**Who needs it and why**
- A young company inspects moorings, pipelines and suspicious seabed objects for ports. It works from small boats.
- Its first crews are trained and waiting. They need vehicles they can use and mend themselves.
- The product is an unmanned, tethered underwater inspection vehicle that carries its own battery.
- Volume: 12 a year.

**What it must do**
- Work in sea water to 300 m (3 MPa).
- Reach 3 knots ahead, and hold position in a 1 knot current from the side without turning.
- Aim colour and low-light pictures, lights and range finding together, from straight up to straight down.
- Work for 1 hour on a charge: ten minutes at 3 knots, the rest slow inspection with lights on.
- Carry a payload of up to 40 kg in air and let it go on command. Its supplier makes it neutral in water and adapts its lifting eye to ours.
- Float up slowly if power fails, in sea water and in fresh.
- Stop all motion within 2 s of losing its link.
- Be easy to see afloat, and send a locating signal for 30 days if lost.

**Limits**
- Size: 2.0 × 0.7 × 0.8 m, to fit the boats' deck cradle.
- Lift: the davit takes 250 kg, vehicle and payload together.
- It is set down on steel decks and knocked against hulls.
- It recharges on board without parting the hull's main seals.

**What it connects to**
- The crews' thin coaxial tether carries pictures and commands, no power. They may haul the vehicle back with 2 kN.

**Maker**
- A marine equipment firm with machining, sheet metal, welding, printing, composites and electronics assembly. Regular suppliers do forgings, mouldings, castings, extrusions, rubber, springs, gears and finishing.

---

**Aiming everything at once**

At 300 m every square centimetre carries 300 N, so I start with what has to stay dry and what has to move. Cameras could swing behind a fixed dome, but at 90° they would look along its rim, and the lamps outside wouldn't follow. I tilt a whole sealed head instead, with two ports, three lamps and the echo sounder on it. A second hull behind it holds battery and electronics.

For the second hull I consider a tube with end caps. The battery is four blocks, 36 kg in all, and every service would mean drawing it and its wiring out of a tube on a wet deck. Two shells that part along the middle open the full length. The price is about 2.15 m of seal: a 5.33 mm cord in a 4.1 mm groove, squeezed 23 %. Sea pressure closes the joint further.

At twelve vehicles a year, sand casting in A356 suits these shells, because pads, bosses and flanges come with the casting. Laminate would need a metal insert at every thread and seal. The body's barrel has a 229 mm outside radius and a 10 mm wall: 3 × 229 / 10 = 69 MPa. Its round ends, 8 mm thick, see 3 × 222 / 16 = 42 MPa, and the 9 mm head 36 MPa. Heat-treated A356 yields near 165 MPa. A plain hole in the barrel would see 2.5 × 69 = 172 MPa; bosses thicken the openings, but the peaks beside them have to be computed before release. The acrylic windows, 19 mm thick over a 78 mm bore, bend to about 16 MPa.

**Carrying and turning the head**

Arms from the front of the body would load its thin round end. I hang the head between two guard rails, which meet the body at its flange and run on, down and back as skids. Each is one 316 tube, 25 × 3 mm, bent four times. Its outer face stands 46 mm outside the body's flange, so a ship's side meets the rail first. With a 40 kg head, each rail carries 196 N some 693 mm ahead of its first stand-off. If the skid gave no help, that would be 136 N m, or 133 MPa, against a yield near 205. What a snatch in a swell adds is still to be worked out.

Bent, welded rails won't line up perfectly. The trunnions therefore take their line from bushes in the head. The starboard one is pinned to a loose peg on its rail, and the port one is screwed to its rail last.

The sea pushes each 25 mm trunnion inward with 3 × 491 = 1,470 N. At a friction of 0.2 and 17 mm radius, the two thrust faces take 10 N m. With imbalance and seals I estimate 30 N m at depth. A 6 N m worm motor drives through 17 and 102 teeth and gives 34 N m after losses, so the margin is only about 13 %. The speed is 10 rpm / 6, or 10°/s. The worm holds the angle with the power off, and a friction limiter slips at about 42 N m when the head is knocked. The trunnion pin then sees 42 / 0.02 = 2,100 N, or 74 MPa in shear.

**Five thrusters outside the hull**

A vertical tunnel for a 180 mm propeller would take about 12.5 litres out of the body, some 125 N of lift, and cut the shell twice. I put sealed pods outside. Two stand on the shoulders, leaning 45° outboard. Together they lift with 2 × 65 × cos 45° = 92 N; run against each other, they push sideways with the same force. Their thrust lines cross 73 mm below the hull joint, so the sideways push rolls the vehicle little. A third 65 N pod at the stern stops it from turning.

Two propellers of coarser pitch drive and steer. Each takes about 4.9 N m at 1,500 rpm. The 42 × 60 mm motor that turns the other three directly gives 1 N m, so a direct stern motor would be about five times as long. I keep the size, take a faster winding and add a 5:1 planetary stage. The stern pods tilt 7°, which lowers their thrust line by 110 mm over 900 mm and brings it near the centre of drag.

All pods share one can and one nose, turned from 6061 and hard-anodised. Two 40 bar seals run on a chromed track with grease between them. The can's floor and an epoxy plug keep a flooded pod from flooding the hull. Propellers are investment-cast 316. Guards and fins are powder-printed PA12, whose spokes and clamps would otherwise need a mould or long milling.

**Weight, energy and release**

The vehicle displaces about 166.5 litres, so it must weigh about 169 kg to keep 19 N of lift at sea. Lighter cells would save no mass, because ballast would replace it. Lithium would run longer, but sealed lead-acid is easy to ship, charge and replace. Four 12 V, 24 Ah blocks give 1.15 kWh. Their gas is the drawback: the hull has a catalyst and a relief valve, and during charging air is blown through two small ports.

Nine 1 kg weights hang under the keel, in nine of its sixteen places. Fresh water takes away 166.5 × 0.025 = 4.2 kg of lift, so five come off. The keel is folded 5052 sheet and also carries the payload's pin release. With 400 N on the pin and a friction of 0.3 on both sides, it needs 240 N; the release pulls 1,000 N.

Stainless against aluminium in sea water needs care. I bed the contact faces in barrier paste and fit four zinc anodes.

**Wiring and putting it together**

The head's twelve cores pass through the hollow port trunnion and twist over 140 mm. A moulded jumper joins head and body, and unplugs at both ends with the hulls shut. Drives sit on a pure aluminium deck that leads their heat to ledges in the lower shell.

The lower shells, keel and rails go together first, then the head's inside and its upper shell. Battery and electronics follow. The upper body shell arrives with four pods fitted, on cable loops long enough to plug in. Guards, propellers, trim weights and the lower pinger come last. The guards' two stays tie the upper body shell to the rails, so they come off again before it can lift.

**Against the brief**

- 300 m: to be tested. The echo sounder is rated for just 300 m, and the large lamp glasses for 35 bar against 30.
- 3 knots: to be tested. With 0.3 m² and a drag coefficient of 0.8, drag is 290 N; I estimate 330 N of thrust. The drag of mast and tether has to fit into the 40 N between them, or the stern pods need more thrust. I must calculate the tether's share first; the trial is run with mast and flag up and the tether out.
- 1 knot from the side: to be tested. About 0.75 m² at a drag coefficient of 1 gives 100 N, close to what the bow pair and side pod can balance. Holding down the lift leaves the pair 92 − 19 = 73 N sideways, so the centre of side drag must be found; if it lies too far forward, the stern pair must help by steering against the turn, or the bow pods must grow.
- Straight up to straight down: the travel is met, ±100°, with switches at 101° and stops at 103.6°. Turning at 300 m is to be tested, as the torque margin is small.
- 1 hour: to be tested. Lead gives about 60 % of its rating in an hour, or 0.69 kWh. Ten minutes with both stern motors at 19 A take 0.30, and lamps and electronics some 0.17, which leaves about 260 W for slow work.
- 40 kg payload: release force to be tested. The payload hangs below the skids. Hooking it on under the davit would put hands below a hanging 169 kg, so a pair of trestles that hold the skids, rated for 250 kg, comes with each vehicle and is the only way.
- Floating up: to be confirmed in a tank, in both waters, once trim weights have come off for what the mast adds.
- Link loss: designed to cut the power after 1 s, to be tested with the propellers' run-down. The vehicle still coasts; the buyer has to say whether that counts.
- Visibility afloat: missed. The hulls are orange, but 19 N of lift leaves only about 1.9 litres above the water. A mast with a flag and a pressure-proof flashing light must be added, to unplug for the cradle; its height and trim have to be tried afloat.
- Locating signal: met, by two pingers rated for 90 days, if they are changed in time: they run on every dive, so 90 − 30 = 60 days in water is their limit. When the vehicle floats, the one on top stands above the surface and can't be heard. The second hangs under the keel in an acetal holder, then almost 0.5 m down, and aft of the leg plates, which would shade it. On the seabed the hull would shade that one, so the first stays on top.
- Size: met, about 1.74 × 0.60 × 0.69 m.
- Steel decks and knocks: to be tested. Skids and rails touch first, except at the stern. There the rounded end of the hanger's plate stands 28 − 12.5 = 15.5 mm behind the rail; it lies level with the joiner it is welded to, which takes the knock. With the stern rail 40 mm farther forward, the propeller nuts would stand 9 mm behind it and the side pod's guard 19 mm. As it is, the rail reaches 40 − 19 = 21 mm beyond the guard and 31 mm beyond the nuts.
- 250 kg lift: the mass is met, 209 kg with payload. The loop's strength is to be proof-tested. A hook held mid-bar would bend a 14 mm rod to about 290 MPa if the legs gave no restraint, above annealed 316's yield. The loop is 22 mm rod, which sees 290 × (14 / 22)³ = 75 MPa. Only its ends are turned down to 14 mm, to pass through feet and hull. If the feet hold fast, the rear end takes about 19 N m, or 71 MPa.
- Charging: met on the vehicle; the main seals stay shut. The charger and air pump aren't in the model yet and must be specified.
- 2 kN on the tether: to be proof-pulled. The eye is rated 500 kg and screws 24 mm into a blind boss.
- Pictures and commands: the coaxial modem is to be tried on the crews' own tether.
- Mending by the crews: not shown; a crew has to open, repair and close one on deck.
- 12 a year: the processes fit. The dedicated tooling is casting patterns, wax tools, spinning mandrels for the reflectors and welding jigs.

**A vehicle hard to see**

The model below lacks the mast with its flag and light, the trestles, the charger and the air pump. All of them hold up its release.

design.py (build123d, millimetres) builds the pieces and their assembly, and ends with product, the parts list, where each made piece names the folder of its shop programs. Its other words: bodies: what moves as one, the first standing still; joins: how the copies of a body hold; joints: a tree, each at 0 in the pose drawn; couples: gears, screws, belts and cables; cables: drawn only; order: each copy with the way it comes from, and how far; show: about six seconds of the product at work; carries: the load of its use; yearly: how many are made in a year; spec: the ratings, loads, sizes and flows of such a product; drives: what moves each axis; tools: tool points with their payload; balances: it walks, flies, swims or balances; unit: two parts of one bought reducer or screw. Part 1 of 5:

FILE: design.py
"""PLUTO: a tethered inspection ROV with a tilting head, five thrusters and its own battery.

x points to port, y aft and z up; y = 0 lies at the head's pivot and z = 0 under the skids.
"""

import math
from collections import namedtuple
from functools import cache

from build123d import *


# ---- Main sizes
RAIL_Z = 315  # height of the rails and of the head's pivot
PIVOT_DROP = 22  # from the flange joints down to the pivot
SPLIT_Z = RAIL_Z + PIVOT_DROP
TILT = 2
TILT_RANGE = 100  # each way from level

FLANGE_T = 13
BLEND = 4
RIM_BREAK = 0.5  # both edges of each flange's rim
SEAL_CORD, SEAL_GROOVE_W, SEAL_GROOVE_DEPTH = 5.33, 7, 4.1
BOLT_HOLE = 9
LUG_D, LUG_H, LUG_TAP = 26, 27, 12  # inner lugs for the head's deck, M6
# Two dowels in each lower flange find the upper shell before it meets the seal
DOWEL_D, FLANGE_DOWEL_L, DOWEL_DEPTH = 8, 16, 9
DOWEL_HOLE, DOWEL_SLIP = DOWEL_D - 0.03, DOWEL_D + 0.1
# A bore that an O-ring is pushed into opens by a lead-in, wider than the ring
LEAD_IN_L, LEAD_IN_ANGLE, COLLAR_PLAY = 2, 20, 0.2
# One socket takes pods, lamps, sounder and beacon: M36 x 1.5 with an O-ring 33.5 x 2.5
SOCKET_D, SOCKET_PITCH, SPIGOT_L = 36, 1.5, 18
SOCKET_SEAL_D, SOCKET_SEAL_L, SPIGOT_NECK, SOCKET_CORD = 38, 5.5, 34, 2.5
SOCKET_TAP = 21
FITTING_D, FITTING_PITCH, FITTING_L, FITTING_TAP, FITTING_BOSS = 16, 1.5, 14, 16, 32  # M16 x 1.5 for penetrators and plugs
ANODE_D, ANODE_T, ANODE_TAP = 50, 11, 12  # on the hulls the anodes stand on blind bosses, M6, and seal nothing

# ---- Head shells
HEAD_R, HEAD_WALL, HEAD_RIM = 215, 9, 246
HEAD_LIP, HEAD_SEAL_R = 203, 214
HEAD_SEAL_FLANK = 76  # the groove faces down: its inner flank is undercut, and the ring is stretched onto it by 2 per cent
HEAD_BOLT_R, HEAD_BOLTS = 233, 11
PORT_Z, PORT_Y, PORT_BOSS_R = 76, -211, 59
PORT_BORE, PORT_FACE_D = 78, 123
PORT_SEAL_D, PORT_CORD, PORT_GROOVE_W, PORT_GROOVE_DEPTH = 83, 3, 4, 2.3
PORT_SCREW_R, PORT_SCREWS, PORT_TAP = 54.5, 8, 12
# Lamp bosses: x, z, y of the seat, radius at the seat, y and radius of the tail
UPPER_BOSS = (155, 88, -175, 48, 0, 33)
LOWER_BOSS = (115, 108, -177, 35, -60, 33)
# Each lamp's socket ends in a ball-shaped hollow, which opens into the head by a round hole with a thick, rounded rim
UPPER_HOLLOW, LOWER_HOLLOW = (-116, 37, 7), (-133, 25, 7)  # y of its centre, radius, height of the rim's pad
LAMP_SOCKET, RIM_R = 28, 5
VENT_Y, VENT_Z, VENT_TAP = 5, 220, 26
PIVOT_BOSS_R, PIVOT_IN, PIVOT_FACE, BUSH_D = 23, 194, 244, 34
HEAD_LUG_X, HEAD_LUG_Y, DECK_SEAT_R = 110, 154, 202  # shoulders on the lugs centre the deck
BAND_T, BAND_W, BAND_CHIN, BAND_COLLAR, BAND_END, BOND = 3.5, 90, 110, 68, 4, 0.15
WINDOW_D, WINDOW_T = 96, 19
BEZEL_D, BEZEL_T, BEZEL_CLEAR, BEZEL_SINK = 122, 24, 84, 4.5

# ---- Body shells
BODY_R, BODY_WALL, BODY_RIM = 222, 10, 254
END_WALL = 8  # the round ends bear half the barrel's load
INNER_BOSS_D = 30  # a hole that passes an end aslant has a boss inside too, and comes out square
BODY_FRONT, BODY_REAR = 565, 950  # centres of the two ends
BARREL_R, BARREL_INSET, BARREL_RAMP = 229, 12, 14
BODY_LIP, BODY_SEAL_R = 207, 220
RIB_R, RIB_W, RIBS = 200, 10, 3  # ring ribs
BODY_BOLT_R, FRONT_BOLTS, REAR_BOLTS, SIDE_BOLTS = 242, (17, 60), (0, 30, 60), 4
LEDGE_X, LEDGE_L, LEDGE_SCREW_X, LEDGE_SCREWS = 178, 400, 189, (-190, -70, 70, 190)  # the ledges that take the drives' heat
KEEL_BOSS_X, KEEL_BOSS_Y, KEEL_BOSS_D, KEEL_TAP = 64, (635, 880), 28, 22
TRAY_DROP, TRAY_TAP = 175, 15  # from the joint down to the battery tray
ROD_D, ROD_SPAN, ROD_BOSS_D, ROD_TAP = 8, 536, 20, 15  # for the batteries' hold-down
PROBE_Y, PROBE_DROP, PROBE_PAD_D = 680, 218, 20  # a flat in the bilge for the leak probe
FITTING_R, FITTING_DROP, FITTING_PILOT = 168, 168, 54  # where the fittings stand under the ends
FRONT_FITTINGS, REAR_FITTINGS, ANODE_ANGLE = (-60, -25, 0, 25), (-54, -27, 0, 27, 54), -81
# The tether's strain goes into the hull, by a swivel eye in a blind boss between the stern pods
TETHER_Y, TETHER_Z, TETHER_BOSS_D, TETHER_BOSS_L, TETHER_THREAD, TETHER_TAP = 1172, 72, 36, 42, 12, 27
EYE_SHANK, EYE_FOOT_D, EYE_FOOT_H, EYE_BORE, EYE_BAR = 24, 34, 12, 30, 12
BEACON_Y, TOP_PAD_Z, BEACON_PAD_D, BEACON_SOCKET = 810, 238, 60, 26
LOOP_ROD, LOOP_D, LOOP_R, LOOP_PAD_D = 22, 14, 44, 30  # the rod, and its ends where they pass through feet and hull
LOOP_HOLE = 15.5  # ISO 273 medium: the bent legs may stand 1.5 wide or narrow
LOOP_LEGS = ((447, 204, 160), (600, TOP_PAD_Z, 198))  # y, outer and inner pad
LOOP_FRONT_TOP, LOOP_REAR_TOP, LOOP_TAIL, LOOP_THREAD = 288, 364, 24, 30
LOOP_FOOT_D, LOOP_FOOT_H = 28, 8
# An O-ring in each pad seals under the foot, wherever the leg stands in its hole; the nuts take 25 N m
LOOP_RING, LOOP_CORD, LOOP_GROOVE_W, LOOP_GROOVE_DEPTH = 18, 3, 4, 2.3

# ---- Thrusters; lengths run from the pod's seat toward the propeller
DEPTH_X, DEPTH_Y, DEPTH_Z, DEPTH_LEAN = 202, 370, 466, 45  # centre of the guard
STERN_X, STERN_RING_Y, STERN_Z = 170, 1300, 427  # centre of the ring
STERN_LEAN = 7  # the stern pods point down toward the bow, so that their thrust passes close to the centre of drag
SIDE_SEAT_X, SIDE_Y, SIDE_Z = 32, 1245, 165
POD_BOSS_R, POD_BOSS_L, STERN_BOSS_R, STERN_BOSS_L = 30, 30, 24, 150
BOSS_LEAD_HOLE, DEPTH_LEAD_Y, STERN_LEAD_L = 16, 9, 78  # for the motors' leads
POD_D, CAN_L, NOSE_END, GEAR_STAGE = 50, 94, 120, 50
CAN_RINGS, CAN_RING_W, CAN_RING_DEPTH = (20, 58, 68, 78), 2, 0.4  # fine rings round the can
CAN_BORE, CAN_FLOOR, WINDING_ROOM = 42, 6, 39
SPIGOT_BORE, LEAD_HOLE, LEAD_R = 30, 4, 12.5
CUP_Z, POTTING_L = -4, 10  # the can's floor and the epoxy behind it shut each pod off from the hull
STATOR_Z, STATOR_L, WINDING_L, ROTOR_D, ROTOR_BORE = 14, 60, 5, 24, 14
CAP_THREAD, CAP_PITCH, CAP_L, CAP_NECK, CAP_SEAL_D, CAP_SEAL_L, CAP_CORD = 44, 1, 12, 42, 45.2, 5, 2
CAP_Z = CAN_L - CAP_L
SMALL_BEARING, LARGE_BEARING = (8, 19, 6, 11.6), (12, 28, 8, 17.1)  # 698 and 6001: bore, outside, width, inner ring
# The nose bearing takes the thrust and the sea's push on the shaft, both ways; the tail bearing floats
NOSE_BEARING_Z, END_FLOAT, BEARING_FIT = CAP_Z + 3.5, 0.4, 0.005  # the journals are k5
# Two shaft seals with grease between them, each for the full depth and each with metal behind its whole heel
LIP_SEAL_D, LIP_SEAL_Z, LIP_SEAL_L = 22, 99, 7
OUTER_SEAL_D, OUTER_SEAL_L, SUPPORT_Z, SUPPORT_T, SHAFT_HOLE = 26, 8, 108, 3, 12.5
TRACK_D, TRACK_Z = 11.9, 97  # the seals' track, ground under size for its hard chrome
NOSE_GROOVE_D, NOSE_GROOVE_Z, NOSE_GROOVE_W = 46, 104, 6  # the stern fins' clamp screw lies in it
REDUCER_Z, REDUCER_L, REDUCER_RATIO, REDUCER_SCREW_R, REDUCER_SINK = 96, 32, 5, 16, 4
INPUT_L, OUTPUT_L, FLAT = 11, 19, 1
HUB_Z, HUB_L, HUB_D, NUT_THREAD_L = 122, 20, 24, 12
# The nut, at 8 N m, draws the hub onto a taper of 1 in 10, which then carries 20 N m; the cross pin backs it up
TAPER, TAPER_Z, DRAW_UP = 0.1, HUB_Z - 1, 1.5
PIN_D, PIN_L, PIN_Z, PIN_SLOT = 4, 16, 3, 6.5
PIN_HOLE = PIN_D - 0.03
TIP_D, TIP_L, LOCK_Z = 6, 6.5, 15  # the shaft's plain tip, on which the nut's set screw bears
PROP_Z = HUB_Z + HUB_L / 2
SPINNER_D, SPINNER_L = 16, 34
# Propellers: blades, diameter, pitch, widest chord as seen along the shaft, most depth along the shaft
SMALL_PROP, STERN_PROP = (2, 180, 85, 30, 15), (3, 162, 230, 54, 24)
BLADE_ROOT_T, BLADE_TIP_T, BLADE_EDGE, BLADE_FLARE, ROOT_SLOPE = 5, 2.4, 1.3, 0.2, 1.1
GUARD_D, GUARD_BORE, GUARD_W = 216, 188, 32
COLLAR_D, COLLAR_Z, COLLAR_L, SLIT, EAR = 70, 94, 21, 2, 10
CLAMP_R, CLAMP_Z = 41, 102  # the clamp screw
SPOKE_T, SPOKES = 6, 3
RING_D, RING_BORE, RING_W, RING_SINK = 196, 172, 28, 14
RING_Z = PROP_Z + GEAR_STAGE - RING_W / 2
RING_SCREW_R = (RING_D + RING_BORE) / 4
FIN_T, FIN_ANGLES, STRUT_ANGLE, SLEEVE_D, SLEEVE_Z, SLEEVE_L = 8, (0, 90), 225, 60, 2, 36
UPPER_FIN, SIDE_FIN = (-33, (98, -116), (122, -40)), (-70, (56, -126), (78, -40))  # z at which it leaves the boss; radius and z of its tip and of its crest
FIN_SPOKE_L, FIN_SLIT_ANGLE, FIN_GRIP, FIN_SINK = 18, 145, 16, 14  # the clamp on the pod's nose and its spokes
FIN_SCREW_R = NOSE_GROOVE_D / 2 + 2.7
STAY_X, STAY_W, STAY_Z, STAY_FOOT, STAY_LUG = 268, 12, 368, 10, 14

# ---- Frame
TUBE_D, TUBE_WALL = 25, 3
RAIL_X, SKID_X, STERN_Y, SKID_END = 288, 205, 1362, 850
RAIL_KNEE_Y, RAIL_NOSE_Y, RAIL_HEEL_Y = -165, -372, -262
RAIL_RADII = (75, 400, 50, 295)
RAIL_LUG, RAIL_LUG_T, RAIL_LUG_ANGLE = (56, 40, 18), 4, 18  # root, tip and height; how far round the rail's knee it stands
JOINER_X, JOINER_PLUG, JOINER_BORE, JOINER_SCREW_X = 80, 45, 13, 104
STUB_D, SADDLE, THRUST_X, THRUST_T, THRUST_D = 28, 7, 250, 6, 42
STUB_END = RAIL_X - TUBE_D / 2 + SADDLE
JOURNAL_D, JOURNAL_END, AXLE_D, AXLE_END, AXLE_BORE = 25, 178, 20, 150, 14
JOURNAL_SEALS, JOURNAL_GROOVE_D, GROOVE_W = (236, 226), 21, 3.4
BUSH_FLANGE_T, BUSH_SEAL_X, BUSH_GROOVE_D, BUSH_GROOVE_W = 5.9, 234, 31, 2.8
BUSH_PRESS, BUSH_BORE = 0.09, JOURNAL_D + 0.12  # the bore closes by about the press
SET_COLLAR_D, SET_COLLAR_L, SET_COLLAR_PLAY = 45, 14, 0.2
# The trunnions take their line from the bushes, and the rails may be a degree out. The starboard one is pinned to a loose peg
# on its rail; the port one lies on its rail with a flat shelf, and is screwed down last
PEG_SOCKET, PEG_END, PEG_SHOULDER, PEG_PLAY, PEG_GAP = 20, 259, 273, 0.3, 0.5
PEG_PIN_D, PEG_PIN_X, PEG_SLOT_L = 6, 266, 7
SHELF_X, SHELF_END = RAIL_X - TUBE_D / 2 - 1, RAIL_X + 10
# The harness's connector points down from an open seat, and ends well short of the trunnion's bore
HARNESS_HEAD_D, HARNESS_FLAT, HARNESS_PILOT = 56, 25, 28
HARNESS_X = (THRUST_X + SHELF_X) / 2
CONNECTOR_D, CONNECTOR_L, LOCK_SLEEVE_D, LOCK_SLEEVE_Z, LOCK_SLEEVE_L = 18, 22, 23, 9, 21
JUMPER_D, JUMPER_Z, JUMPER_TAIL = 10, 45, 30
# Its twelve tails, 18 AWG in PTFE, lie in a braided sleeve of 8, which a bush and a grommet grip
CORE_D, CORE_RINGS, LOOM_BEND, LOOM_GRIP, LOOM_BUSH_L, LOOM_HOLE = 1.7, ((1.05, 3), (2.75, 9)), 12, 7.5, 12, 32
STAND_OFF_END, STAND_OFF_COLLAR, STAND_OFF_STEP = 231, 255, 275
STAND_OFF_FLAT = PIVOT_DROP - FLANGE_T
LEG_Y, LEG_L, LEG_KNEE_Z, LEG_TOP_Z, LEG_HOLE, LEG_HOLES, LEG_SCREWS = 610, 440, 84, 122, 50, 5, 4
LEG_SCREW_Z, LEG_T = 108, 5
KEEL_W, KEEL_Z, KEEL_TOP, KEEL_T = 244, 76, 136, 6
KEEL_NOSE, KEEL_FRONT, KEEL_REAR, KEEL_TAIL = 290, 390, 920, 1010
# Trim weights of 1 kg hang under the keel in two rows of eight places, ahead of its front screws and behind them
WEIGHT_L, WEIGHT_W, WEIGHT_X, WEIGHT_PITCH, WEIGHT_ROWS, WEIGHT_SCREWS = 80, 40, 68, 50, 4, 40
TRIM = (-3, -1, 1, 3), (-4, -2, -1, 1, 4)  # the places taken in sea water, starboard and port
PINGER_PLACE = 0, 890  # the lower pinger hangs aft of the leg plates, which would shade it
# The payload's eye reaches up through the keel, under the centre of buoyancy, into the jaw of a pin release
PAYLOAD_Y, PAYLOAD_HOLE, RELEASE, RELEASE_TAIL, RELEASE_SCREWS = 540, 24, (32, 68, 26), 28, (-120, 20)
RELEASE_MOTOR, RELEASE_TAP, RELEASE_LEAD_Y = (36, 100, 36), 14, -70
JAW_W, JAW_L, JAW_H, RELEASE_PIN_D, RELEASE_PIN_L, RELEASE_PIN_Z, RELEASE_STROKE = 22, 8, 23, 8, 50, 13, 13
ANODE_Y = 720, 800
HANGER_T = 6
TAIL_CAP_L, TAIL_STEP_D = 36, 40

# ---- Lamps. Lengths run forward from the seat; band is the sunk ring round the body, well the floor on which the holder stands
Lamp = namedtuple("Lamp", "d length bore floor well band ring_d ring_l glass")
LARGE_LAMP, SMALL_LAMP = Lamp(96, 45, 78, 7, -16, (8, 20), 107, 36, 20), Lamp(65, 26, 48, 5, -23, (4, 7), 72, 28, 15)
LAMP_CORD, LAMP_REBATE, GASKET_T, RING_LIP, RING_SKIRT, REFLECTOR_T = 3, 1.8, 0.5, 4, 9, 0.8
LAMP_BAND_DEPTH, LAMP_BAND_BREAK = 0.6, 0.3
HOLDER_D, HOLDER_H, HOLDER_THREAD, BULB_D, BULB_L, BULB_PINS = 17, 7, 10, 12, 44, 6
WELL_D, WELL_FLOOR, LAMP_TAIL_D, REFLECTOR_HOLE = 20, 6, 28, 15
SOUNDER_D, SOUNDER_L = 70, 45
BEACON_BASE_D, BEACON_BASE_H = 50, 10
BEACON_FLATS, BEACON_SPIGOT = 46, 14
PURGE_PLUG_D, PURGE_PLUG_H, PURGE_PLUG_L, PURGE_PLUG_KEY = 21, 3, 12, 8  # DIN 908 M16 x 1.5, under the cap
BEACON_D, BEACON_H, BEACON_NECK, BEACON_TOP, PINGER_D, PINGER_L = 62, 23, 32, 60, 20, 35
PINGER_BORE, FLOOD_HOLE, FLOOD_Z = PINGER_D + 0.5, 8, (29, 46)  # the pinger stands wet under the cap's roof
PINGER_Z, PINGER_SCREW_Z = 19, 37  # a set screw keeps it in the cap

# ---- Tilt drive and the inside of the head
MODULE, WHEEL_TEETH, PINION_TEETH, BACKLASH = 1.5, 102, 17, 0.12
CENTRES = MODULE * (WHEEL_TEETH + PINION_TEETH) / 2
WHEEL_X, WHEEL_W, WHEEL_HUB = 154, 12, 38
WHEEL_HOLE, WHEEL_HOLE_R = 24, 38
# Two pins in the wheel trip the switches at 101 degrees from level, and two more meet the post at 103.6
DOWEL_L = 20
STOP_R, STOP_ANGLE, STOP_PIN_OUT = 55, 113, 9
LIMIT_R, LIMIT_ANGLE, LIMIT_PIN_OUT = 68, 40, 6
LIMIT_PIN_ANGLE = LIMIT_ANGLE + TILT_RANGE + 4
LIMIT_D, LIMIT_L, LIMIT_NUT_H = 8, 30, 4
KEY_W, KEY_L, KEY_DEPTH, KEY_X = 6, 20, 3.5, 166
PINION_HUB_D, PINION_HUB_L, PINION_W = 21, 9, 13
GEARBOX, GEARBOX_END, GEARBOX_HOLES, TILT_MOTOR_D, TILT_MOTOR_L = (70, 52, 44), 26, (56, 38), 42, 70
TILT_SHAFT_D, TILT_SHAFT_OUT, GEARBOX_PILOT, GEARBOX_TAP = 12, 26, 20, 9
SHEET = 3
CHEEK_X, CHEEK_Y, CHEEK_TOP_Y, CHEEK_Z, READER_CHEEK_Z, HEAD_DECK_Y = 143, 134, 46, 98, 34, 170
HEAD_GROMMET, COMPASS, COMPASS_AT = (60, -20), (50, 30, 14), (98, -90)
CAMERA_W, CAMERA_L, LENS_D, LENS_Y, LENS_L = 50, 70, 62, -189, 52
CAMERA_Y = LENS_Y + LENS_L + CAMERA_L / 2
HAT_W, HAT_L, HAT_FOOT, HAT_SCREW_X, HAT_SCREWS, CAMERA_SCREWS = 60, 56, 56, 47, 36, 30
ENCODER_D, ENCODER_W, ENCODER_L, READER, READER_SCREWS, READER_SCREW_Z = 51, 10, 18, (35, 25, 17), 24, 21
HEAD_BOARD, HEAD_BOARD_Y = (110, 80), 96
COUNTERWEIGHT, COUNTERWEIGHT_AT, COUNTERWEIGHT_SCREWS, COUNTERWEIGHT_TAP = (110, 80, 80), (36, 120), 80, 14
BOARD_T, BOARD_R, BOARD_EDGE, SPACER_L = 2, 3, 5, 12

# ---- Inside the body
BATTERY, BATTERIES, BATTERY_Y, BATTERY_GAP = (165, 125, 175), 4, 756, 0.5
TERMINAL_X, TERMINAL_Y, TERMINAL_D, TERMINAL_H = 62, 42, 12, 8
TRAY_H, MAT_T = 40, 4
DECK_W, DECK_L, DECK_RISE, DECK_WING = 350, 500, 37, 198
PAD_W, PAD_L, PAD_T = 36, 480, 10
BAR_W, BAR_H, BAR_WALL, BAR_L, BAR_GAP, ROD_L, ROD_TOP = 40, 20, 3, ROD_SPAN + 24, 7, 235, 13  # the bar squeezes the pad to BAR_GAP
DRIVE, DRIVE_X, DRIVE_Y = (76, 129, 25), 127, (617, 756, 895)
DRIVE_AT = [(s * DRIVE_X, DRIVE_Y[row]) for s, row in ((-1, 0), (1, 0), (1, 1), (-1, 2), (1, 2))]
CONVERTER, CONVERTER_AT = (64, 110, 24), (-DRIVE_X, DRIVE_Y[1])
CONTROL_CONVERTER, CONTROL_CONVERTER_AT = (40, 76, 20), (59, 600)
GAS_SWITCH, GAS_SWITCH_AT = (64, 36, 24), (-115, 984)
MODEM, MODEM_AT = (90, 56, 20), (0, 968)
CONTACTOR, CONTACTOR_AT = (56, 44, 50), (0, 600)
FUSE, FUSE_AT = (64, 26, 22), (0, 535)
CATALYST_D, CATALYST_H, CATALYST_AT = 30, 12, (59, 535)
UNIT_EDGE, UNIT_TAP = 6, 7
POWER_BOARD, POWER_BOARD_AT, STUD_H = (110, 170), (0, 735), 10
CONTROL_BOARD, CONTROL_BOARD_AT = (120, 90), (0, 880)
DECK_GROMMETS, GROMMET_HOLE = ((-TERMINAL_X, 575), (-TERMINAL_X, 968)), 20

# ---- Where the plugs stand on the boards
THRUSTERS = ("starboard depth", "port depth", "side", "starboard stern", "port stern")
POWER_PLUGS = {"starboard depth": (-47, -42), "port depth": (47, -42), "converter": (-47, 56), "side": (47, -8), "starboard stern": (-47, 26), "port stern": (47, 26),
               "control converter": (-47, 68), "bus": (0, -70), "return": (0, 48), "battery": (0, 76), "key": (-30, 76), "charger": (30, 76), "sense": (-33, -75)}
POWER_FUSES = {**{name: (math.copysign(26, POWER_PLUGS[name][0]), POWER_PLUGS[name][1] + 3) for name in THRUSTERS}, "key": (-20, 63), "charger": (20, 63)}
CONTROL_PLUGS = {"starboard depth": (-53, -16), "port depth": (53, -16), "side": (53, 2), "starboard stern": (-53, 20), "port stern": (53, 20), "depth sensor": (-53, 2),
                 "power": (-7, -36), "supply": (-51, -28), "head": (35, -35), "sense": (-39, -38), "contactor": (-24, -38), "modem": (10, 38), "leak": (36, 38), "release": (-36, 38)}
HEAD_PLUGS = {"harness": (0, -30), "starboard lamp": (-34, -32), "port lamp": (22, -32), "small lamp": (34, -32), "tilt motor": (-47, 18), "limit up": (-48, -16), "limit down": (-48, -1),
              "encoder": (48, 14), "compass": (48, -10), "colour camera": (-30, 34), "low-light camera": (-10, 34), "sounder": (10, 34), "leak": (30, 34)}

COARSE = {3: 0.5, 4: 0.7, 5: 0.8, 6: 1, 8: 1.25, 10: 1.5, 12: 1.75, 14: 2}
BEND_RADIUS = {3: 4, 4: 5, 5: 7, 6: 9}  # inside, by the sheet's thickness
BEND_R = BEND_RADIUS[SHEET]
# DIN 471 and 472: groove diameter, thickness, widest part of the ring, height of the lugs
Circlip = namedtuple("Circlip", "groove t width lug")
WHEEL_CLIP, SHAFT_CLIP, BORE_CLIP = Circlip(19, 1.2, 2.6, 4), Circlip(11.5, 1, 1.8, 3.3), Circlip(29.4, 1.2, 2.9, 4.8)
CLIP_PLAY = 0.1
UP = (Align.CENTER, Align.CENTER, Align.MIN)
DOWN = (Align.CENTER, Align.CENTER, Align.MAX)
SIDES = (-1, 1)  # starboard, port


def sin(degrees):
    return math.sin(math.radians(degrees))


def cos(degrees):
    return math.cos(math.radians(degrees))


def circle_of(radius, count, start=0):
    return [(radius * cos(start + 360 * k / count), radius * sin(start + 360 * k / count)) for k in range(count)]


def spread(first, last, count):
    return [first + (last - first) * k / (count - 1) for k in range(count)]


def frame(origin, z_dir, x_dir):
    return Location(Plane(origin=origin, x_dir=x_dir, z_dir=z_dir))


def forward(x, y, z):
    """A place whose z points to the bow."""
    return frame((x, y, z), (0, -1, 0), (1, 0, 0))


# ---- Patterns and places
HEAD_BOLT_AT = circle_of(HEAD_BOLT_R, HEAD_BOLTS, 90)
HEAD_DOWEL_AT = [circle_of(HEAD_BOLT_R, 2 * HEAD_BOLTS, 90)[7 * s] for s in SIDES]
HEAD_LUG_AT = [(sx * HEAD_LUG_X, sy * HEAD_LUG_Y) for sx in SIDES for sy in SIDES]
PORT_SCREW_AT = circle_of(PORT_SCREW_R, PORT_SCREWS, 22.5)
SIDE_BOLT_Y = spread(BODY_FRONT, BODY_REAR, SIDE_BOLTS)
STAND_OFF_Y = SIDE_BOLT_Y[1], SIDE_BOLT_Y[3]
HANGING_BOLT_AT = [(s * BODY_BOLT_R, y) for s in SIDES for y in STAND_OFF_Y]
BODY_BOLT_AT = (
    [(s * BODY_BOLT_R * sin(a), BODY_FRONT - BODY_BOLT_R * cos(a)) for s in SIDES for a in FRONT_BOLTS]
    + [(s * BODY_BOLT_R, y) for s in SIDES for y in SIDE_BOLT_Y if y not in STAND_OFF_Y]
    + [(s * BODY_BOLT_R * sin(a), BODY_REAR + BODY_BOLT_R * cos(a)) for s in SIDES for a in REAR_BOLTS if a or s > 0]
)
BODY_DOWEL_AT = [(s * BODY_BOLT_R, (BODY_FRONT + BODY_REAR) / 2) for s in SIDES]
LEDGE_SCREW_AT = [(s * LEDGE_SCREW_X, BATTERY_Y + y) for s in SIDES for y in LEDGE_SCREWS]
ROD_AT = [(0, BATTERY_Y + s * ROD_SPAN / 2) for s in SIDES]
KEEL_BOSS_AT = [(s * KEEL_BOSS_X, y) for s in SIDES for y in KEEL_BOSS_Y]
KEEL_DROP = SPLIT_Z - KEEL_Z - KEEL_T
FITTING_AT = [(FITTING_R * sin(a), BODY_FRONT - FITTING_R * cos(a)) for a in FRONT_FITTINGS] + [(FITTING_R * sin(a), BODY_REAR + FITTING_R * cos(a)) for a in REAR_FITTINGS]
ANODE_PAD = FITTING_R * sin(ANODE_ANGLE), BODY_REAR + FITTING_R * cos(ANODE_ANGLE), FITTING_DROP + 6
LEG_SCREW_Y = spread(LEG_Y - LEG_L / 2 + 40, LEG_Y + LEG_L / 2 - 40, LEG_SCREWS)


def depth_seat(side):
    """The seat of a depth pod on the upper body shell; its x points outboard and down."""
    axis = Vector(side * sin(DEPTH_LEAN), 0, cos(DEPTH_LEAN))
    return frame(Vector(side * DEPTH_X, DEPTH_Y, DEPTH_Z - SPLIT_Z) - axis * PROP_Z, axis, (side * cos(DEPTH_LEAN), 0, -sin(DEPTH_LEAN)))


STERN_AXIS, STERN_UP = Vector(0, cos(STERN_LEAN), sin(STERN_LEAN)), Vector(0, -sin(STERN_LEAN), cos(STERN_LEAN))


def stern_seat(side):
    """The seat of a stern pod on the upper body shell; its x and y point up and outboard."""
    return frame(Vector(side * STERN_X, STERN_RING_Y, STERN_Z - SPLIT_Z) - STERN_AXIS * (PROP_Z + GEAR_STAGE), STERN_AXIS, STERN_UP if side > 0 else (-1, 0, 0))


def lamp_seats(boss):
    x, z, y = boss[:3]
    return [forward(s * x, y, z) for s in SIDES]


PORT_SEAT = forward(0, PORT_Y, PORT_Z)
STERN_BOSSES = [frame(stern_seat(s).position, STERN_AXIS, (s, 0, 0)) for s in SIDES]
TETHER_SEAT = frame((0, TETHER_Y, TETHER_Z), STERN_AXIS, (1, 0, 0))


# ---- Sketches and cutters that several pieces use
def section(*points):
    """Half of a turned piece's section, as (diameter, z)."""
    with BuildSketch(Plane.XZ) as sketch:
        Polygon(*[(d / 2, z) for d, z in points], align=None)
    return sketch.sketch


def lead_in(d):
    """The diameter to which a seal's bore opens."""
    return d + 2 * LEAD_IN_L * sin(LEAD_IN_ANGLE) / cos(LEAD_IN_ANGLE)


def spigot(z=0, way=-1, length=SPIGOT_L):
    """The outline of the M36 spigot, from its tip to its shoulder at z."""
    collar = SOCKET_SEAL_D - COLLAR_PLAY
    steps = ((SOCKET_D - 2.4, length), (SOCKET_D, length - 1.2), (SOCKET_D, SOCKET_SEAL_L), (SPIGOT_NECK, SOCKET_SEAL_L), (SPIGOT_NECK, LEAD_IN_L),
             (collar, LEAD_IN_L), (collar, 0))
    return [(d, z + way * along) for d, along in steps]


def drill_point(d):
    return d / 2 / math.tan(math.radians(70))


@cache
def drilled(d, depth):
    """A blind hole from z = 0 downward."""
    with BuildPart() as hole:
        revolve(section((0, 0), (d, 0), (d, -depth), (0, -depth - drill_point(d))), Axis.Z)
    return hole.part


@cache
def tapped(d, depth, pitch=None, pilot=None):
    """A tapped hole from z = 0 downward; its pilot hole runs two pitches further."""
    pitch = pitch or COARSE[d]
    core, end = d - pitch, -(pilot or depth + 2 * pitch)
    with BuildPart() as hole:
        revolve(section((0, 0), (d, 0), (d, -depth), (core, -depth), (core, end), (0, end - drill_point(core))), Axis.Z)
    return hole.part


@cache
def socket(depth, clear=0):
    """The M36 socket with its seal bore and lead-in, and a spot face of the diameter clear."""
    core = SOCKET_D - SOCKET_PITCH
    with BuildPart() as hole:
        revolve(section((0, 0), (lead_in(SOCKET_SEAL_D), 0), (SOCKET_SEAL_D, -LEAD_IN_L), (SOCKET_SEAL_D, -SOCKET_SEAL_L), (SOCKET_D, -SOCKET_SEAL_L),
                        (SOCKET_D, -SOCKET_TAP), (core, -SOCKET_TAP), (core, -depth), (0, -depth)), Axis.Z)
        if clear:
            Cylinder(clear / 2, 60, align=UP)
    return hole.part


@cache
def seal_bore(d, depth):
    """A plain bore for O-rings with its lead-in, from z = 0 downward."""
    with BuildPart() as hole:
        revolve(section((0, 0), (lead_in(d), 0), (d, -LEAD_IN_L), (d, -depth), (0, -depth)), Axis.Z)
    return hole.part


def groove(floor, start, width):
    return section((floor, start), (floor + 10, start), (floor + 10, start + width), (floor, start + width))


def from_joint(places, z=0):
    """The mouths of holes that go into a shell from its open side."""
    return [Pos(x, y, z) * Rot(180, 0, 0) for x, y in places]


def slant(d, height, degrees=2):
    """A round boss with draft, d across at z = 0 and growing downward."""
    with BuildPart() as boss:
        Cone(d / 2 + height * math.tan(math.radians(degrees)), d / 2, height, align=DOWN)
    return boss.part


def seam(part, first, second):
    """The edges in which the two kinds of surface meet."""
    edges = [set(e for f in part.faces().filter_by(kind) for e in f.edges()) for kind in (first, second)]
    return list(edges[0] & edges[1])


# ---- Hull shells. Each lies as it is cast: the joint face on z = 0, the dome up
def skin_section(radius, rim):
    """The outside of a dome and its flange."""
    foot = math.sqrt(radius**2 - FLANGE_T**2)
    with BuildSketch(Plane.XZ) as sketch:
        with BuildLine():
            Polyline((0, radius), (0, 0), (rim, 0), (rim, FLANGE_T), (foot, FLANGE_T))
            RadiusArc((foot, FLANGE_T), (0, radius), -radius)
        make_face()
        fillet(sketch.vertices().sort_by_distance((foot, FLANGE_T, 0))[0], BLEND - 1)
    return sketch.sketch


def rim_edges(rim):
    """What the chamfers take off a flange's two edges, in section."""
    with BuildSketch(Plane.XZ) as sketch:
        for z, inward_ in ((0, 1), (FLANGE_T, -1)):
            Polygon(*[(rim - RIM_BREAK, z), (rim + RIM_BREAK, z), (rim + RIM_BREAK, z + inward_ * 2 * RIM_BREAK)][::inward_], align=None)
    return sketch.sketch


def room_section(radius, lip):
    """The inside of a dome, above the lip that widens its joint face."""
    top = FLANGE_T + 12
    foot = math.sqrt(radius**2 - top**2)
    with BuildSketch(Plane.XZ) as sketch:
        with BuildLine():
            Polyline((0, radius), (0, -10), (lip, -10), (lip, FLANGE_T), (foot, top))
            RadiusArc((foot, top), (0, radius), -radius)
        make_face()
    return sketch.sketch


@cache
def port_bulb(grow=0, blend=BLEND, stock=0):
    """The head's sphere with one port boss."""
    with BuildPart() as bulb:
        Sphere(HEAD_R + grow, rotation=(0, 0, 90))
        with Locations(PORT_SEAT * Pos(0, 0, stock) * Rot(0, 0, -90)):
            Cylinder(PORT_BOSS_R + grow, 100, align=DOWN)
        fillet(seam(bulb.part, GeomType.SPHERE, GeomType.CYLINDER), blend)
    return bulb.part


def lamp_boss(boss):
    """A lamp's fairing from its seat backward."""
    _, _, seat, radius, tail, tail_radius = boss
    rear = seat - tail
    with BuildPart() as fairing:
        with BuildSketch(Plane.XZ):
            with BuildLine():
                Polyline((tail_radius, rear), (0, rear), (0, 0), (radius, 0))
                TangentArc((radius, 0), (tail_radius, rear), tangent=(0, -1))
            make_face()
        revolve(axis=Axis.Z)
    return fairing.part


def lamp_hollow(radius, depth):
    """The hollow behind a lamp, from the face of its pad outward; the ball's centre lies at that depth."""
    with BuildPart() as hollow:
        with BuildSketch(Plane.XZ):
            with BuildLine():
                Polyline((0, depth + radius), (0, -1), (radius + RIM_R, -1), (radius + RIM_R, 0))
                RadiusArc((radius + RIM_R, 0), (radius, RIM_R), RIM_R)
                Line((radius, RIM_R), (radius, depth))
                RadiusArc((radius, depth), (0, depth + radius), -radius)
            make_face()
        revolve(axis=Axis.Z)
    return hollow.part


def inward(seat):
    """A lamp's seat, turned so that its x points to the head's axis."""
    return seat * Rot(0, 0, math.degrees(math.atan2(-seat.position.Z, -seat.position.X)))


def pivot_boss_section():
    with BuildSketch(Plane.YZ) as sketch:
        with Locations((0, PIVOT_DROP)):
            Circle(PIVOT_BOSS_R)
        Rectangle(2 * PIVOT_BOSS_R, PIVOT_DROP, align=(Align.CENTER, Align.MIN))
        Rectangle(4 * PIVOT_BOSS_R, 20, align=(Align.CENTER, Align.MAX), mode=Mode.SUBTRACT)
    return sketch.sketch


def head_flange(grow=0):
    """The head's flange with its blend into the sphere."""
    top, foot = FLANGE_T + grow, HEAD_R + BLEND - 1.2 + grow
    with BuildPart() as flange:
        with BuildSketch(Plane.YZ):
            with BuildLine():
                Polyline((foot - BLEND, top + BLEND), (0, top + BLEND), (0, 0), (HEAD_RIM + grow, 0), (HEAD_RIM + grow, top), (foot, top))
                RadiusArc((foot, top), (foot - BLEND, top + BLEND), BLEND)
            make_face()
        revolve(axis=Axis.Z)
    return flange.part


@cache
def head_skin(upper, stock=0):
    """The outside of a head shell, with stock on the faces that are machined."""
    boss = UPPER_BOSS if upper else LOWER_BOSS
    with BuildPart() as skin:
        add(port_bulb(stock=stock))
        with Locations(*map(inward, lamp_seats(boss))):
            add(lamp_boss(boss))
        if upper:
            fillet(seam(skin.part, GeomType.SPHERE, GeomType.REVOLUTION), 3 * BLEND)
        split(bisect_by=Plane.XY)
        add(head_flange())
        if stock:
            with Locations(*lamp_seats(boss)):
                Cylinder(boss[3] - 0.5, stock, align=UP)
        with Locations((0, VENT_Y, VENT_Z + stock)):
            add(slant(FITTING_BOSS, 15))
        if not upper:
            extrude(pivot_boss_section(), PIVOT_FACE + stock, both=True)
    return skin.part


@cache
def head_room(upper):
    """The inside of a head shell"""
    (x, z, *_), (y, radius, pad) = (UPPER_BOSS, UPPER_HOLLOW) if upper else (LOWER_BOSS, LOWER_HOLLOW)
    inside = HEAD_R - HEAD_WALL
    with BuildPart() as room:
        revolve(room_section(inside, HEAD_LIP).rotate(Axis.Z, 90), Axis.Z)
        for side in SIDES:
            centre = Vector(side * x, y, z)
            out = centre.normalized()
            face = Plane(out * (inside - pad), out.cross(Vector(0, 1, 0)).cross(out), out)
            split(bisect_by=face, keep=Keep.BOTTOM)
            with Locations(face):
                add(lamp_hollow(radius, centre.length - inside + pad))
        with Locations(PORT_SEAT):
            Cylinder(PORT_BOSS_R + 2, PORT_TAP + 8, align=DOWN, mode=Mode.SUBTRACT)
        with Locations(PORT_SEAT * Pos(0, 0, 30)):
            Cylinder(PORT_BORE / 2 - 3, 110, align=DOWN)
        with Locations((0, VENT_Y, VENT_Z - 22)):
            Cylinder(FITTING_BOSS / 2, 20, align=UP, mode=Mode.SUBTRACT)
        if not upper:
            for side in SIDES:
                extrude(Pos(side * PIVOT_IN, 0, 0) * pivot_boss_section(), 30, (side, 0, 0), mode=Mode.SUBTRACT)
                with Locations((side * (PIVOT_IN + 15), 0, 0)):
                    Box(30, 2 * PIVOT_BOSS_R, 10, align=DOWN, mode=Mode.SUBTRACT)
            extrude(lugs(), -LUG_H - 10, mode=Mode.SUBTRACT)
    return room.part


def lugs():
    """Lugs that reach in from the head's wall, seen from above."""
    with BuildSketch(Plane.XY.offset(LUG_H)) as sketch:
        for x, y in HEAD_LUG_AT:
            with Locations(Location((x, y), math.degrees(math.atan2(y, x))) * Pos(20, 0)):
                SlotCenterToCenter(40, LUG_D)
    return sketch.sketch


def head_shell(upper):
    with BuildPart() as shell:
        add(head_skin(upper))
        add(head_room(upper), mode=Mode.SUBTRACT)
        revolve(rim_edges(HEAD_RIM).rotate(Axis.Z, 90), Axis.Z, mode=Mode.SUBTRACT)
        with Locations(*HEAD_BOLT_AT):
            Cylinder(BOLT_HOLE / 2, FLANGE_T + 1, align=UP, mode=Mode.SUBTRACT)
        with Locations(*from_joint(HEAD_DOWEL_AT)):
            add(drilled(DOWEL_SLIP if upper else DOWEL_HOLE, DOWEL_DEPTH), mode=Mode.SUBTRACT)
        with Locations(PORT_SEAT):
            Cylinder(PORT_BORE / 2, 60, align=DOWN, mode=Mode.SUBTRACT)
            Cylinder(PORT_FACE_D / 2, 10, align=UP, mode=Mode.SUBTRACT)
            with Locations(*PORT_SCREW_AT):
                add(tapped(4, PORT_TAP), mode=Mode.SUBTRACT)
        with BuildSketch(Plane(PORT_SEAT)):
            Circle(PORT_SEAL_D / 2 + PORT_GROOVE_W)
            Circle(PORT_SEAL_D / 2, mode=Mode.SUBTRACT)
        extrude(amount=-PORT_GROOVE_DEPTH, mode=Mode.SUBTRACT)
        with Locations(*lamp_seats(UPPER_BOSS if upper else LOWER_BOSS)):
            add(socket(LAMP_SOCKET), mode=Mode.SUBTRACT)
        with Locations((0, VENT_Y, VENT_Z)):
            add(tapped(FITTING_D, VENT_TAP, FITTING_PITCH) if upper else tapped(6, ANODE_TAP), mode=Mode.SUBTRACT)
    return shell.part


HEAD_SEAL_UNDERCUT = SEAL_GROOVE_DEPTH * cos(HEAD_SEAL_FLANK) / sin(HEAD_SEAL_FLANK)


@cache
def make_upper_head_shell():
    inner, outer = 2 * HEAD_SEAL_R - SEAL_GROOVE_W, 2 * HEAD_SEAL_R + SEAL_GROOVE_W
    with BuildPart() as shell:
        add(head_shell(True))
        revolve(section((inner, 0), (outer, 0), (outer, SEAL_GROOVE_DEPTH), (inner - 2 * HEAD_SEAL_UNDERCUT, SEAL_GROOVE_DEPTH)), Axis.Z, mode=Mode.SUBTRACT)
    return shell.part


@cache
def make_lower_head_shell():
    with BuildPart() as shell:
        add(head_shell(False))
        for side in SIDES:
            with Locations(frame((side * PIVOT_FACE, 0, PIVOT_DROP), (side, 0, 0), (0, 1, 0))):
                Cylinder(2 * PIVOT_BOSS_R, 10, align=UP, mode=Mode.SUBTRACT)
                add(seal_bore(BUSH_D, PIVOT_FACE - PIVOT_IN + 1), mode=Mode.SUBTRACT)
        Cylinder(DECK_SEAT_R, SHEET / 2, align=UP, mode=Mode.SUBTRACT)
        with Locations(*from_joint(HEAD_LUG_AT, SHEET / 2)):
            add(tapped(6, LUG_TAP), mode=Mode.SUBTRACT)
    return shell.part


@cache
def make_head_band():
    """A black hood over the port boss and the crown, bonded to its shell."""
    with BuildPart() as outline:
        with BuildSketch(Plane.XZ.offset(-BAND_END)):
            Rectangle(BAND_W, HEAD_R + 10, align=(Align.CENTER, Align.MIN))
            Rectangle(BAND_CHIN, PORT_Z, align=(Align.CENTER, Align.MIN))
            with Locations((0, PORT_Z)):
                Circle(BAND_COLLAR)
        extrude(amount=HEAD_RIM + 30)
    with BuildPart() as band:
        add(port_bulb(BAND_T, 3 * BLEND, -0.2))
        split(bisect_by=Plane.XY.offset(BOND))
        with Locations((0, 0, BOND)):
            Cylinder(HEAD_RIM + BAND_T, FLANGE_T + 1.6, align=UP, rotation=(0, 0, 90))
        add(outline.part, mode=Mode.INTERSECT)
        add(port_bulb(BOND, BLEND, 5), mode=Mode.SUBTRACT)
        add(head_flange(BOND), mode=Mode.SUBTRACT)
        with Locations(PORT_SEAT * Pos(0, 0, -0.2)):
            Cylinder(PORT_FACE_D / 2, 20, align=UP, mode=Mode.SUBTRACT)
        with BuildSketch(Plane.XY.offset(HEAD_R - 10)):
            with Locations((0, VENT_Y + 10)):
                SlotCenterToCenter(20, FITTING_BOSS + 2, rotation=90)
        extrude(amount=20, mode=Mode.SUBTRACT)
    return band.part


def capsule(half_section):
    """A half section, run round both ends of the body and along its sides."""
    with BuildPart() as body:
        revolve(half_section.moved(Pos(0, BODY_REAR)), Axis((0, BODY_REAR, 0), (0, 0, 1)), 180)
        revolve(half_section.moved(Pos(0, BODY_FRONT)), Axis((0, BODY_FRONT, 0), (0, 0, -1)), 180)
        extrude(half_section.moved(Pos(0, BODY_FRONT)), BODY_REAR - BODY_FRONT, (0, 1, 0))
        extrude(half_section.moved(Pos(0, BODY_FRONT) * Rot(0, 0, 180)), BODY_REAR - BODY_FRONT, (0, 1, 0))
    return body.part


def hoop(points, above):
    """A band round the body's axis from its section as (radius, y), cut off below the height given."""
    with BuildPart() as band:
        with BuildSketch():
            Polygon(*points, align=None)
        revolve(axis=Axis.Y)
        split(bisect_by=Plane.XY.offset(above))
    return band.part


def barrel(radius, grow, above):
    front, rear = BODY_FRONT + BARREL_INSET, BODY_REAR - BARREL_INSET
    return hoop([(0, front), (radius - 1, front), (radius + grow, front + BARREL_RAMP), (radius + grow, rear - BARREL_RAMP), (radius - 1, rear), (0, rear)], above)


def depth_boss(stock=0):
    """The pedestal of a depth pod, from its seat inward."""
    with BuildPart() as boss:
        with BuildSketch():
            with BuildLine():
                Polyline((0, -POD_BOSS_R), (80, -POD_BOSS_R - 3), (80, POD_BOSS_R + 3), (0, POD_BOSS_R))
                ThreePointArc((0, POD_BOSS_R), (-POD_BOSS_R, 0), (0, -POD_BOSS_R))
            make_face()
        extrude(amount=POD_BOSS_L, dir=(0, 0, -1))
        if stock:
            Cylinder(POD_D / 2, stock, align=UP)
    return boss.part


def pedestals(stock):
    """Both depth pods' pedestals, kept within the flange's rim."""
    with BuildPart() as pair:
        with Locations(*map(depth_seat, SIDES)):
            add(depth_boss(stock))
        with Locations((0, BODY_FRONT, 1)):
            Cylinder(BODY_RIM - 1, BODY_R, align=UP, rotation=(0, 0, 90), mode=Mode.INTERSECT)
    return pair.part


def keel_bosses(top, height):
    with BuildPart() as bosses:
        with Locations(*[(x, y, top) for x, y in KEEL_BOSS_AT]):
            add(slant(KEEL_BOSS_D, height))
    return bosses.part


@cache
def body_skin(upper, stock=0):
    """The outside of a body shell, with stock on the faces that are machined."""
    with BuildPart() as skin:
        add(capsule(skin_section(BODY_R, BODY_RIM)))
        if upper:
            with Locations(*STERN_BOSSES):
                Cone(STERN_BOSS_R, POD_BOSS_R, STERN_BOSS_L, align=DOWN)
                if stock:
                    Cylinder(POD_BOSS_R, stock, align=UP)
        add(barrel(BODY_R, BARREL_R - BODY_R, FLANGE_T - 1))
        if upper:
            add(pedestals(stock))
            with Locations((0, BEACON_Y, TOP_PAD_Z + stock)):
                add(slant(BEACON_PAD_D, 22))
            with Locations(*[(0, y, top + stock) for y, top, _ in LOOP_LEGS]):
                add(slant(LOOP_PAD_D, 36))
            with Locations(TETHER_SEAT * Pos(0, 0, stock)):
                add(slant(TETHER_BOSS_D, TETHER_TAP, 8))
        else:
            add(keel_bosses(KEEL_DROP + stock, 50))
            with Locations(*[(x, y, FITTING_DROP + stock) for x, y in FITTING_AT], Pos(ANODE_PAD) * Pos(0, 0, stock)):
                add(slant(FITTING_BOSS, 60))
    return skin.part

@cache
def body_room(upper, stock=0):
    """The inside of a body shell"""
    with BuildPart() as room:
        add(capsule(room_section(BODY_R - END_WALL, BODY_LIP)))
        add(barrel(BODY_R - BODY_WALL, BARREL_R - BODY_R, FLANGE_T + 3))
        for y in spread(BODY_FRONT + 28, BODY_REAR - 28, RIBS):
            add(hoop([(RIB_R, y - RIB_W / 2), (BODY_R, y - RIB_W / 2 - 2), (BODY_R, y + RIB_W / 2 + 2), (RIB_R, y + RIB_W / 2)], -20), mode=Mode.SUBTRACT)
        if upper:
            with Locations(*map(depth_seat, SIDES)):
                add(depth_boss(), mode=Mode.SUBTRACT)
                with Locations((0, 0, -POD_BOSS_L)):
                    Cylinder(POD_BOSS_R + 4, POD_BOSS_L + 50, align=UP, mode=Mode.SUBTRACT)
            with Locations((0, BEACON_Y, TOP_PAD_Z - 24)):
                Cylinder(BEACON_PAD_D / 2 - 4, 20, align=UP, mode=Mode.SUBTRACT)
            with Locations(*[(0, y, low) for y, _, low in LOOP_LEGS]):
                Cylinder(LOOP_PAD_D / 2, 40, align=UP, mode=Mode.SUBTRACT)
            with Locations(TETHER_SEAT):
                Cylinder(TETHER_BOSS_D / 2, TETHER_BOSS_L, align=DOWN, mode=Mode.SUBTRACT)
            with Locations(*STERN_BOSSES):
                Cylinder(INNER_BOSS_D / 2, STERN_LEAD_L - 3, align=DOWN, mode=Mode.SUBTRACT)
        else:
            with BuildSketch(Plane.XY.offset(FLANGE_T)):
                with Locations(*[(s * BODY_LIP, BATTERY_Y) for s in SIDES]):
                    RectangleRounded(2 * (BODY_LIP - LEDGE_X), LEDGE_L, 6)
            extrude(amount=-FLANGE_T - 10, mode=Mode.SUBTRACT)
            with Locations(*[(x, y, TRAY_DROP - stock) for x, y in ROD_AT]):
                Cylinder(ROD_BOSS_D / 2, 50, align=UP, mode=Mode.SUBTRACT)
            with Locations(*[(x, y, TRAY_DROP - stock) for x, y in KEEL_BOSS_AT]):
                Cylinder(KEEL_BOSS_D / 2 - 2, 50, align=UP, mode=Mode.SUBTRACT)
            with Locations(*[(x, y, FITTING_DROP) for x, y in FITTING_AT]):
                Cylinder(INNER_BOSS_D / 2, FITTING_PILOT - 4, align=DOWN, mode=Mode.SUBTRACT)
            with Locations((0, PROBE_Y, PROBE_DROP)):
                Cylinder(PROBE_PAD_D / 2, BODY_WALL, align=UP, mode=Mode.SUBTRACT)
    return room.part


def body_shell(upper):
    with BuildPart() as shell:
        add(body_skin(upper))
        add(body_room(upper), mode=Mode.SUBTRACT)
        add(capsule(rim_edges(BODY_RIM)), mode=Mode.SUBTRACT)
        with Locations(*BODY_BOLT_AT, *HANGING_BOLT_AT):
            Cylinder(BOLT_HOLE / 2, FLANGE_T + 1, align=UP, mode=Mode.SUBTRACT)
        with Locations(*from_joint(BODY_DOWEL_AT)):
            add(drilled(DOWEL_SLIP if upper else DOWEL_HOLE, DOWEL_DEPTH), mode=Mode.SUBTRACT)
    return shell.part


@cache
def make_upper_body_shell():
    with BuildPart() as shell:
        add(body_shell(True))
        with Locations(*map(depth_seat, SIDES)):
            add(socket(SOCKET_TAP + 3, POD_D + 2), mode=Mode.SUBTRACT)
        with Locations(*[depth_seat(s) * Pos(0, s * DEPTH_LEAD_Y) for s in SIDES]):
            add(drilled(BOSS_LEAD_HOLE, POD_BOSS_L + 6), mode=Mode.SUBTRACT)
        with Locations(*STERN_BOSSES):
            add(socket(SOCKET_TAP + 3), mode=Mode.SUBTRACT)
            add(drilled(BOSS_LEAD_HOLE, STERN_LEAD_L), mode=Mode.SUBTRACT)
        with Locations((0, BEACON_Y, TOP_PAD_Z)):
            add(socket(BEACON_SOCKET), mode=Mode.SUBTRACT)
        with Locations(*[(0, y, top) for y, top, _ in LOOP_LEGS]):
            Cylinder(LOOP_HOLE / 2, 50, align=DOWN, mode=Mode.SUBTRACT)
        with BuildSketch(*[Plane((0, y, top)) for y, top, _ in LOOP_LEGS]):
            Circle(LOOP_RING / 2 + LOOP_GROOVE_W)
            Circle(LOOP_RING / 2, mode=Mode.SUBTRACT)
        extrude(amount=-LOOP_GROOVE_DEPTH, mode=Mode.SUBTRACT)
        with Locations(TETHER_SEAT):
            add(tapped(TETHER_THREAD, TETHER_TAP), mode=Mode.SUBTRACT)
    return shell.part


@cache
def make_lower_body_shell():
    with BuildPart() as shell:
        add(body_shell(False))
        with BuildSketch():
            with Locations((0, (BODY_FRONT + BODY_REAR) / 2)):
                SlotCenterToCenter(BODY_REAR - BODY_FRONT, 2 * BODY_SEAL_R + SEAL_GROOVE_W, rotation=90)
                SlotCenterToCenter(BODY_REAR - BODY_FRONT, 2 * BODY_SEAL_R - SEAL_GROOVE_W, rotation=90, mode=Mode.SUBTRACT)
        extrude(amount=SEAL_GROOVE_DEPTH, mode=Mode.SUBTRACT)
        with Locations(*LEDGE_SCREW_AT):
            Cylinder(3, FLANGE_T, align=UP, mode=Mode.SUBTRACT)  # M6 for the deck
        with Locations(*from_joint(KEEL_BOSS_AT, TRAY_DROP)):
            add(tapped(6, TRAY_TAP), mode=Mode.SUBTRACT)
        with Locations(*from_joint(ROD_AT, TRAY_DROP)):
            add(tapped(ROD_D, ROD_TAP), mode=Mode.SUBTRACT)
        with Locations(*[(x, y, KEEL_DROP) for x, y in KEEL_BOSS_AT]):
            add(tapped(10, KEEL_TAP), mode=Mode.SUBTRACT)
        with Locations(*[(x, y, FITTING_DROP) for x, y in FITTING_AT]):
            add(tapped(FITTING_D, FITTING_TAP, FITTING_PITCH, FITTING_PILOT), mode=Mode.SUBTRACT)
        with Locations(ANODE_PAD):
            add(tapped(6, ANODE_TAP), mode=Mode.SUBTRACT)
    return shell.part


# ---- Ports, lamps and beacon; z runs outward from the seat
@cache
def make_port_window():
    with BuildPart() as window:
        Cylinder(WINDOW_D / 2, WINDOW_T, align=UP)
        chamfer(window.edges().filter_by(GeomType.CIRCLE), 0.5)
    return window.part


@cache
def make_port_bezel():
    pocket = WINDOW_D + 0.4
    with BuildPart() as bezel:
        revolve(section((pocket + 1, 0), (BEZEL_D, 0), (BEZEL_D, BEZEL_T - 1.5), (BEZEL_D - 3, BEZEL_T), (BEZEL_CLEAR + 4, BEZEL_T),
                        (BEZEL_CLEAR, BEZEL_T - 2), (BEZEL_CLEAR, WINDOW_T), (pocket, WINDOW_T), (pocket, 0.5)), Axis.Z)
        with Locations(*[(x, y, BEZEL_T) for x, y in PORT_SCREW_AT]):
            CounterBoreHole(2.25, 3.75, BEZEL_SINK)
    return bezel.part


def lamp_front(size):
    return size.length + size.glass + 2 * GASKET_T + RING_LIP


def lamp_body(size):
    d, length, end = size.d, size.length, size.well - WELL_FLOOR
    land, neck = length - LAMP_REBATE, length - 13
    with BuildPart() as body:
        revolve(section((LAMP_TAIL_D - 1, end), (LAMP_TAIL_D, end + 0.5), (LAMP_TAIL_D, -SPIGOT_L), *spigot(), (d - 1, 0), (d, 0.5), (d, land - 1), (d - 2, land),
                        (d - 8, land), (d - 8, length), (size.bore + 1, length), (size.bore, length - 0.5), (size.bore, size.floor), (WELL_D, size.floor),
                        (WELL_D, size.well), (HOLDER_THREAD, size.well), (HOLDER_THREAD, end)), Axis.Z)
        revolve(groove(d - 2 * LAMP_BAND_DEPTH, size.band[0], size.band[1] - size.band[0]), Axis.Z, mode=Mode.SUBTRACT)
        chamfer(body.edges(Select.LAST).filter_by(GeomType.CIRCLE).group_by(SortBy.RADIUS)[-1], LAMP_BAND_BREAK)
        revolve(groove(d - 2.4, neck - 3, 3), Axis.Z, mode=Mode.SUBTRACT)  # the thread's relief
    return body.part


def lamp_ring(size):
    d, length, outside, front = size.d, size.length, size.ring_d, lamp_front(size)
    rear, lip = front - size.ring_l, front - RING_LIP
    with BuildPart() as ring:
        revolve(section((d + 0.6, rear), (d + 5, rear), (d + 5, rear + RING_SKIRT), (outside, front - 12), (outside, front - 1), (outside - 2, front), (d + 1, front),
                        (d - 8, lip + 1.5), (d - 8, lip), (d - 1.5, lip), (d - 1.5, length + 1), (d + 0.4, length + 1), (d + 0.4, length - 2), (d, length - 2),
                        (d, rear + 1), (d + 0.6, rear + 1)), Axis.Z)
    return ring.part


def seat_gasket(size):
    """It cushions the glass, and reaches in over the reflector's rim"""
    return make_ring(size.bore - 4, size.d - 8, GASKET_T, size.length)


def ring_gasket(size):
    return make_ring(size.d - 8, size.d - 2, GASKET_T, size.length + GASKET_T + size.glass)


def reflector_line(size):
    """The reflector's inner face: a flat foot and a bowl through three points."""
    foot, rim, depth = WELL_D / 2 + 3, size.bore / 2 - 1, size.length - size.floor - REFLECTOR_T - 0.1
    with BuildLine() as line:
        Line((REFLECTOR_HOLE / 2, 0), (foot, 0))
        ThreePointArc((foot, 0), (foot + 0.62 * (rim - foot), 0.45 * depth), (rim, depth))
        fillet(line.vertices().sort_by_distance((foot, 0, 0))[0], 4)
    return line.wire()


def lamp_reflector(size):
    with BuildPart() as reflector:
        with BuildSketch(Plane.XZ):
            with BuildLine():
                add(reflector_line(size))
                offset(amount=REFLECTOR_T, side=Side.RIGHT)
            make_face()
        revolve(axis=Axis.Z)
    return reflector.part


@cache
def make_large_lamp_body():
    return lamp_body(LARGE_LAMP)


@cache
def make_small_lamp_body():
    return lamp_body(SMALL_LAMP)


@cache
def make_large_lamp_ring():
    return lamp_ring(LARGE_LAMP)


@cache
def make_small_lamp_ring():
    return lamp_ring(SMALL_LAMP)


@cache
def make_large_reflector():
    return lamp_reflector(LARGE_LAMP)


@cache
def make_small_reflector():
    return lamp_reflector(SMALL_LAMP)


def socket_bore(way, room=SOCKET_TAP):
    """The outline of a turned M36 socket, from its mouth at z = 0 to the end of the thread's relief."""
    steps = ((lead_in(SOCKET_SEAL_D), 0), (SOCKET_SEAL_D, LEAD_IN_L), (SOCKET_SEAL_D, SOCKET_SEAL_L), (SOCKET_D, SOCKET_SEAL_L),
             (SOCKET_D, room - 2.5), (SOCKET_D + 0.4, room - 2.5), (SOCKET_D + 0.4, room + 0.5))
    return [(d, way * z) for d, z in steps]


PURGE_SEAT = BEACON_BASE_H + BEACON_SPIGOT


@cache
def make_beacon_base():
    """A bush that stays in the body's crown for good. A plug in its bore comes out to vent the hull while the battery is charged"""
    top, bore = BEACON_BASE_H, FITTING_D - FITTING_PITCH
    with BuildPart() as base:
        revolve(section(*spigot(), (BEACON_BASE_D - 1, 0), (BEACON_BASE_D, 0.5), (BEACON_BASE_D, top - 0.5), (BEACON_BASE_D - 1, top), *spigot(top, 1, BEACON_SPIGOT)[::-1],
                        (FITTING_D, PURGE_SEAT), (FITTING_D, PURGE_SEAT - FITTING_TAP), (bore, PURGE_SEAT - FITTING_TAP), (bore, -SPIGOT_L)), Axis.Z)
        with PolarLocations(BEACON_FLATS / 2, 2, 90):
            Box(BEACON_BASE_D, BEACON_BASE_D, top, align=(Align.MIN, Align.CENTER, Align.MIN), mode=Mode.SUBTRACT)  # for a spanner
    return base.part
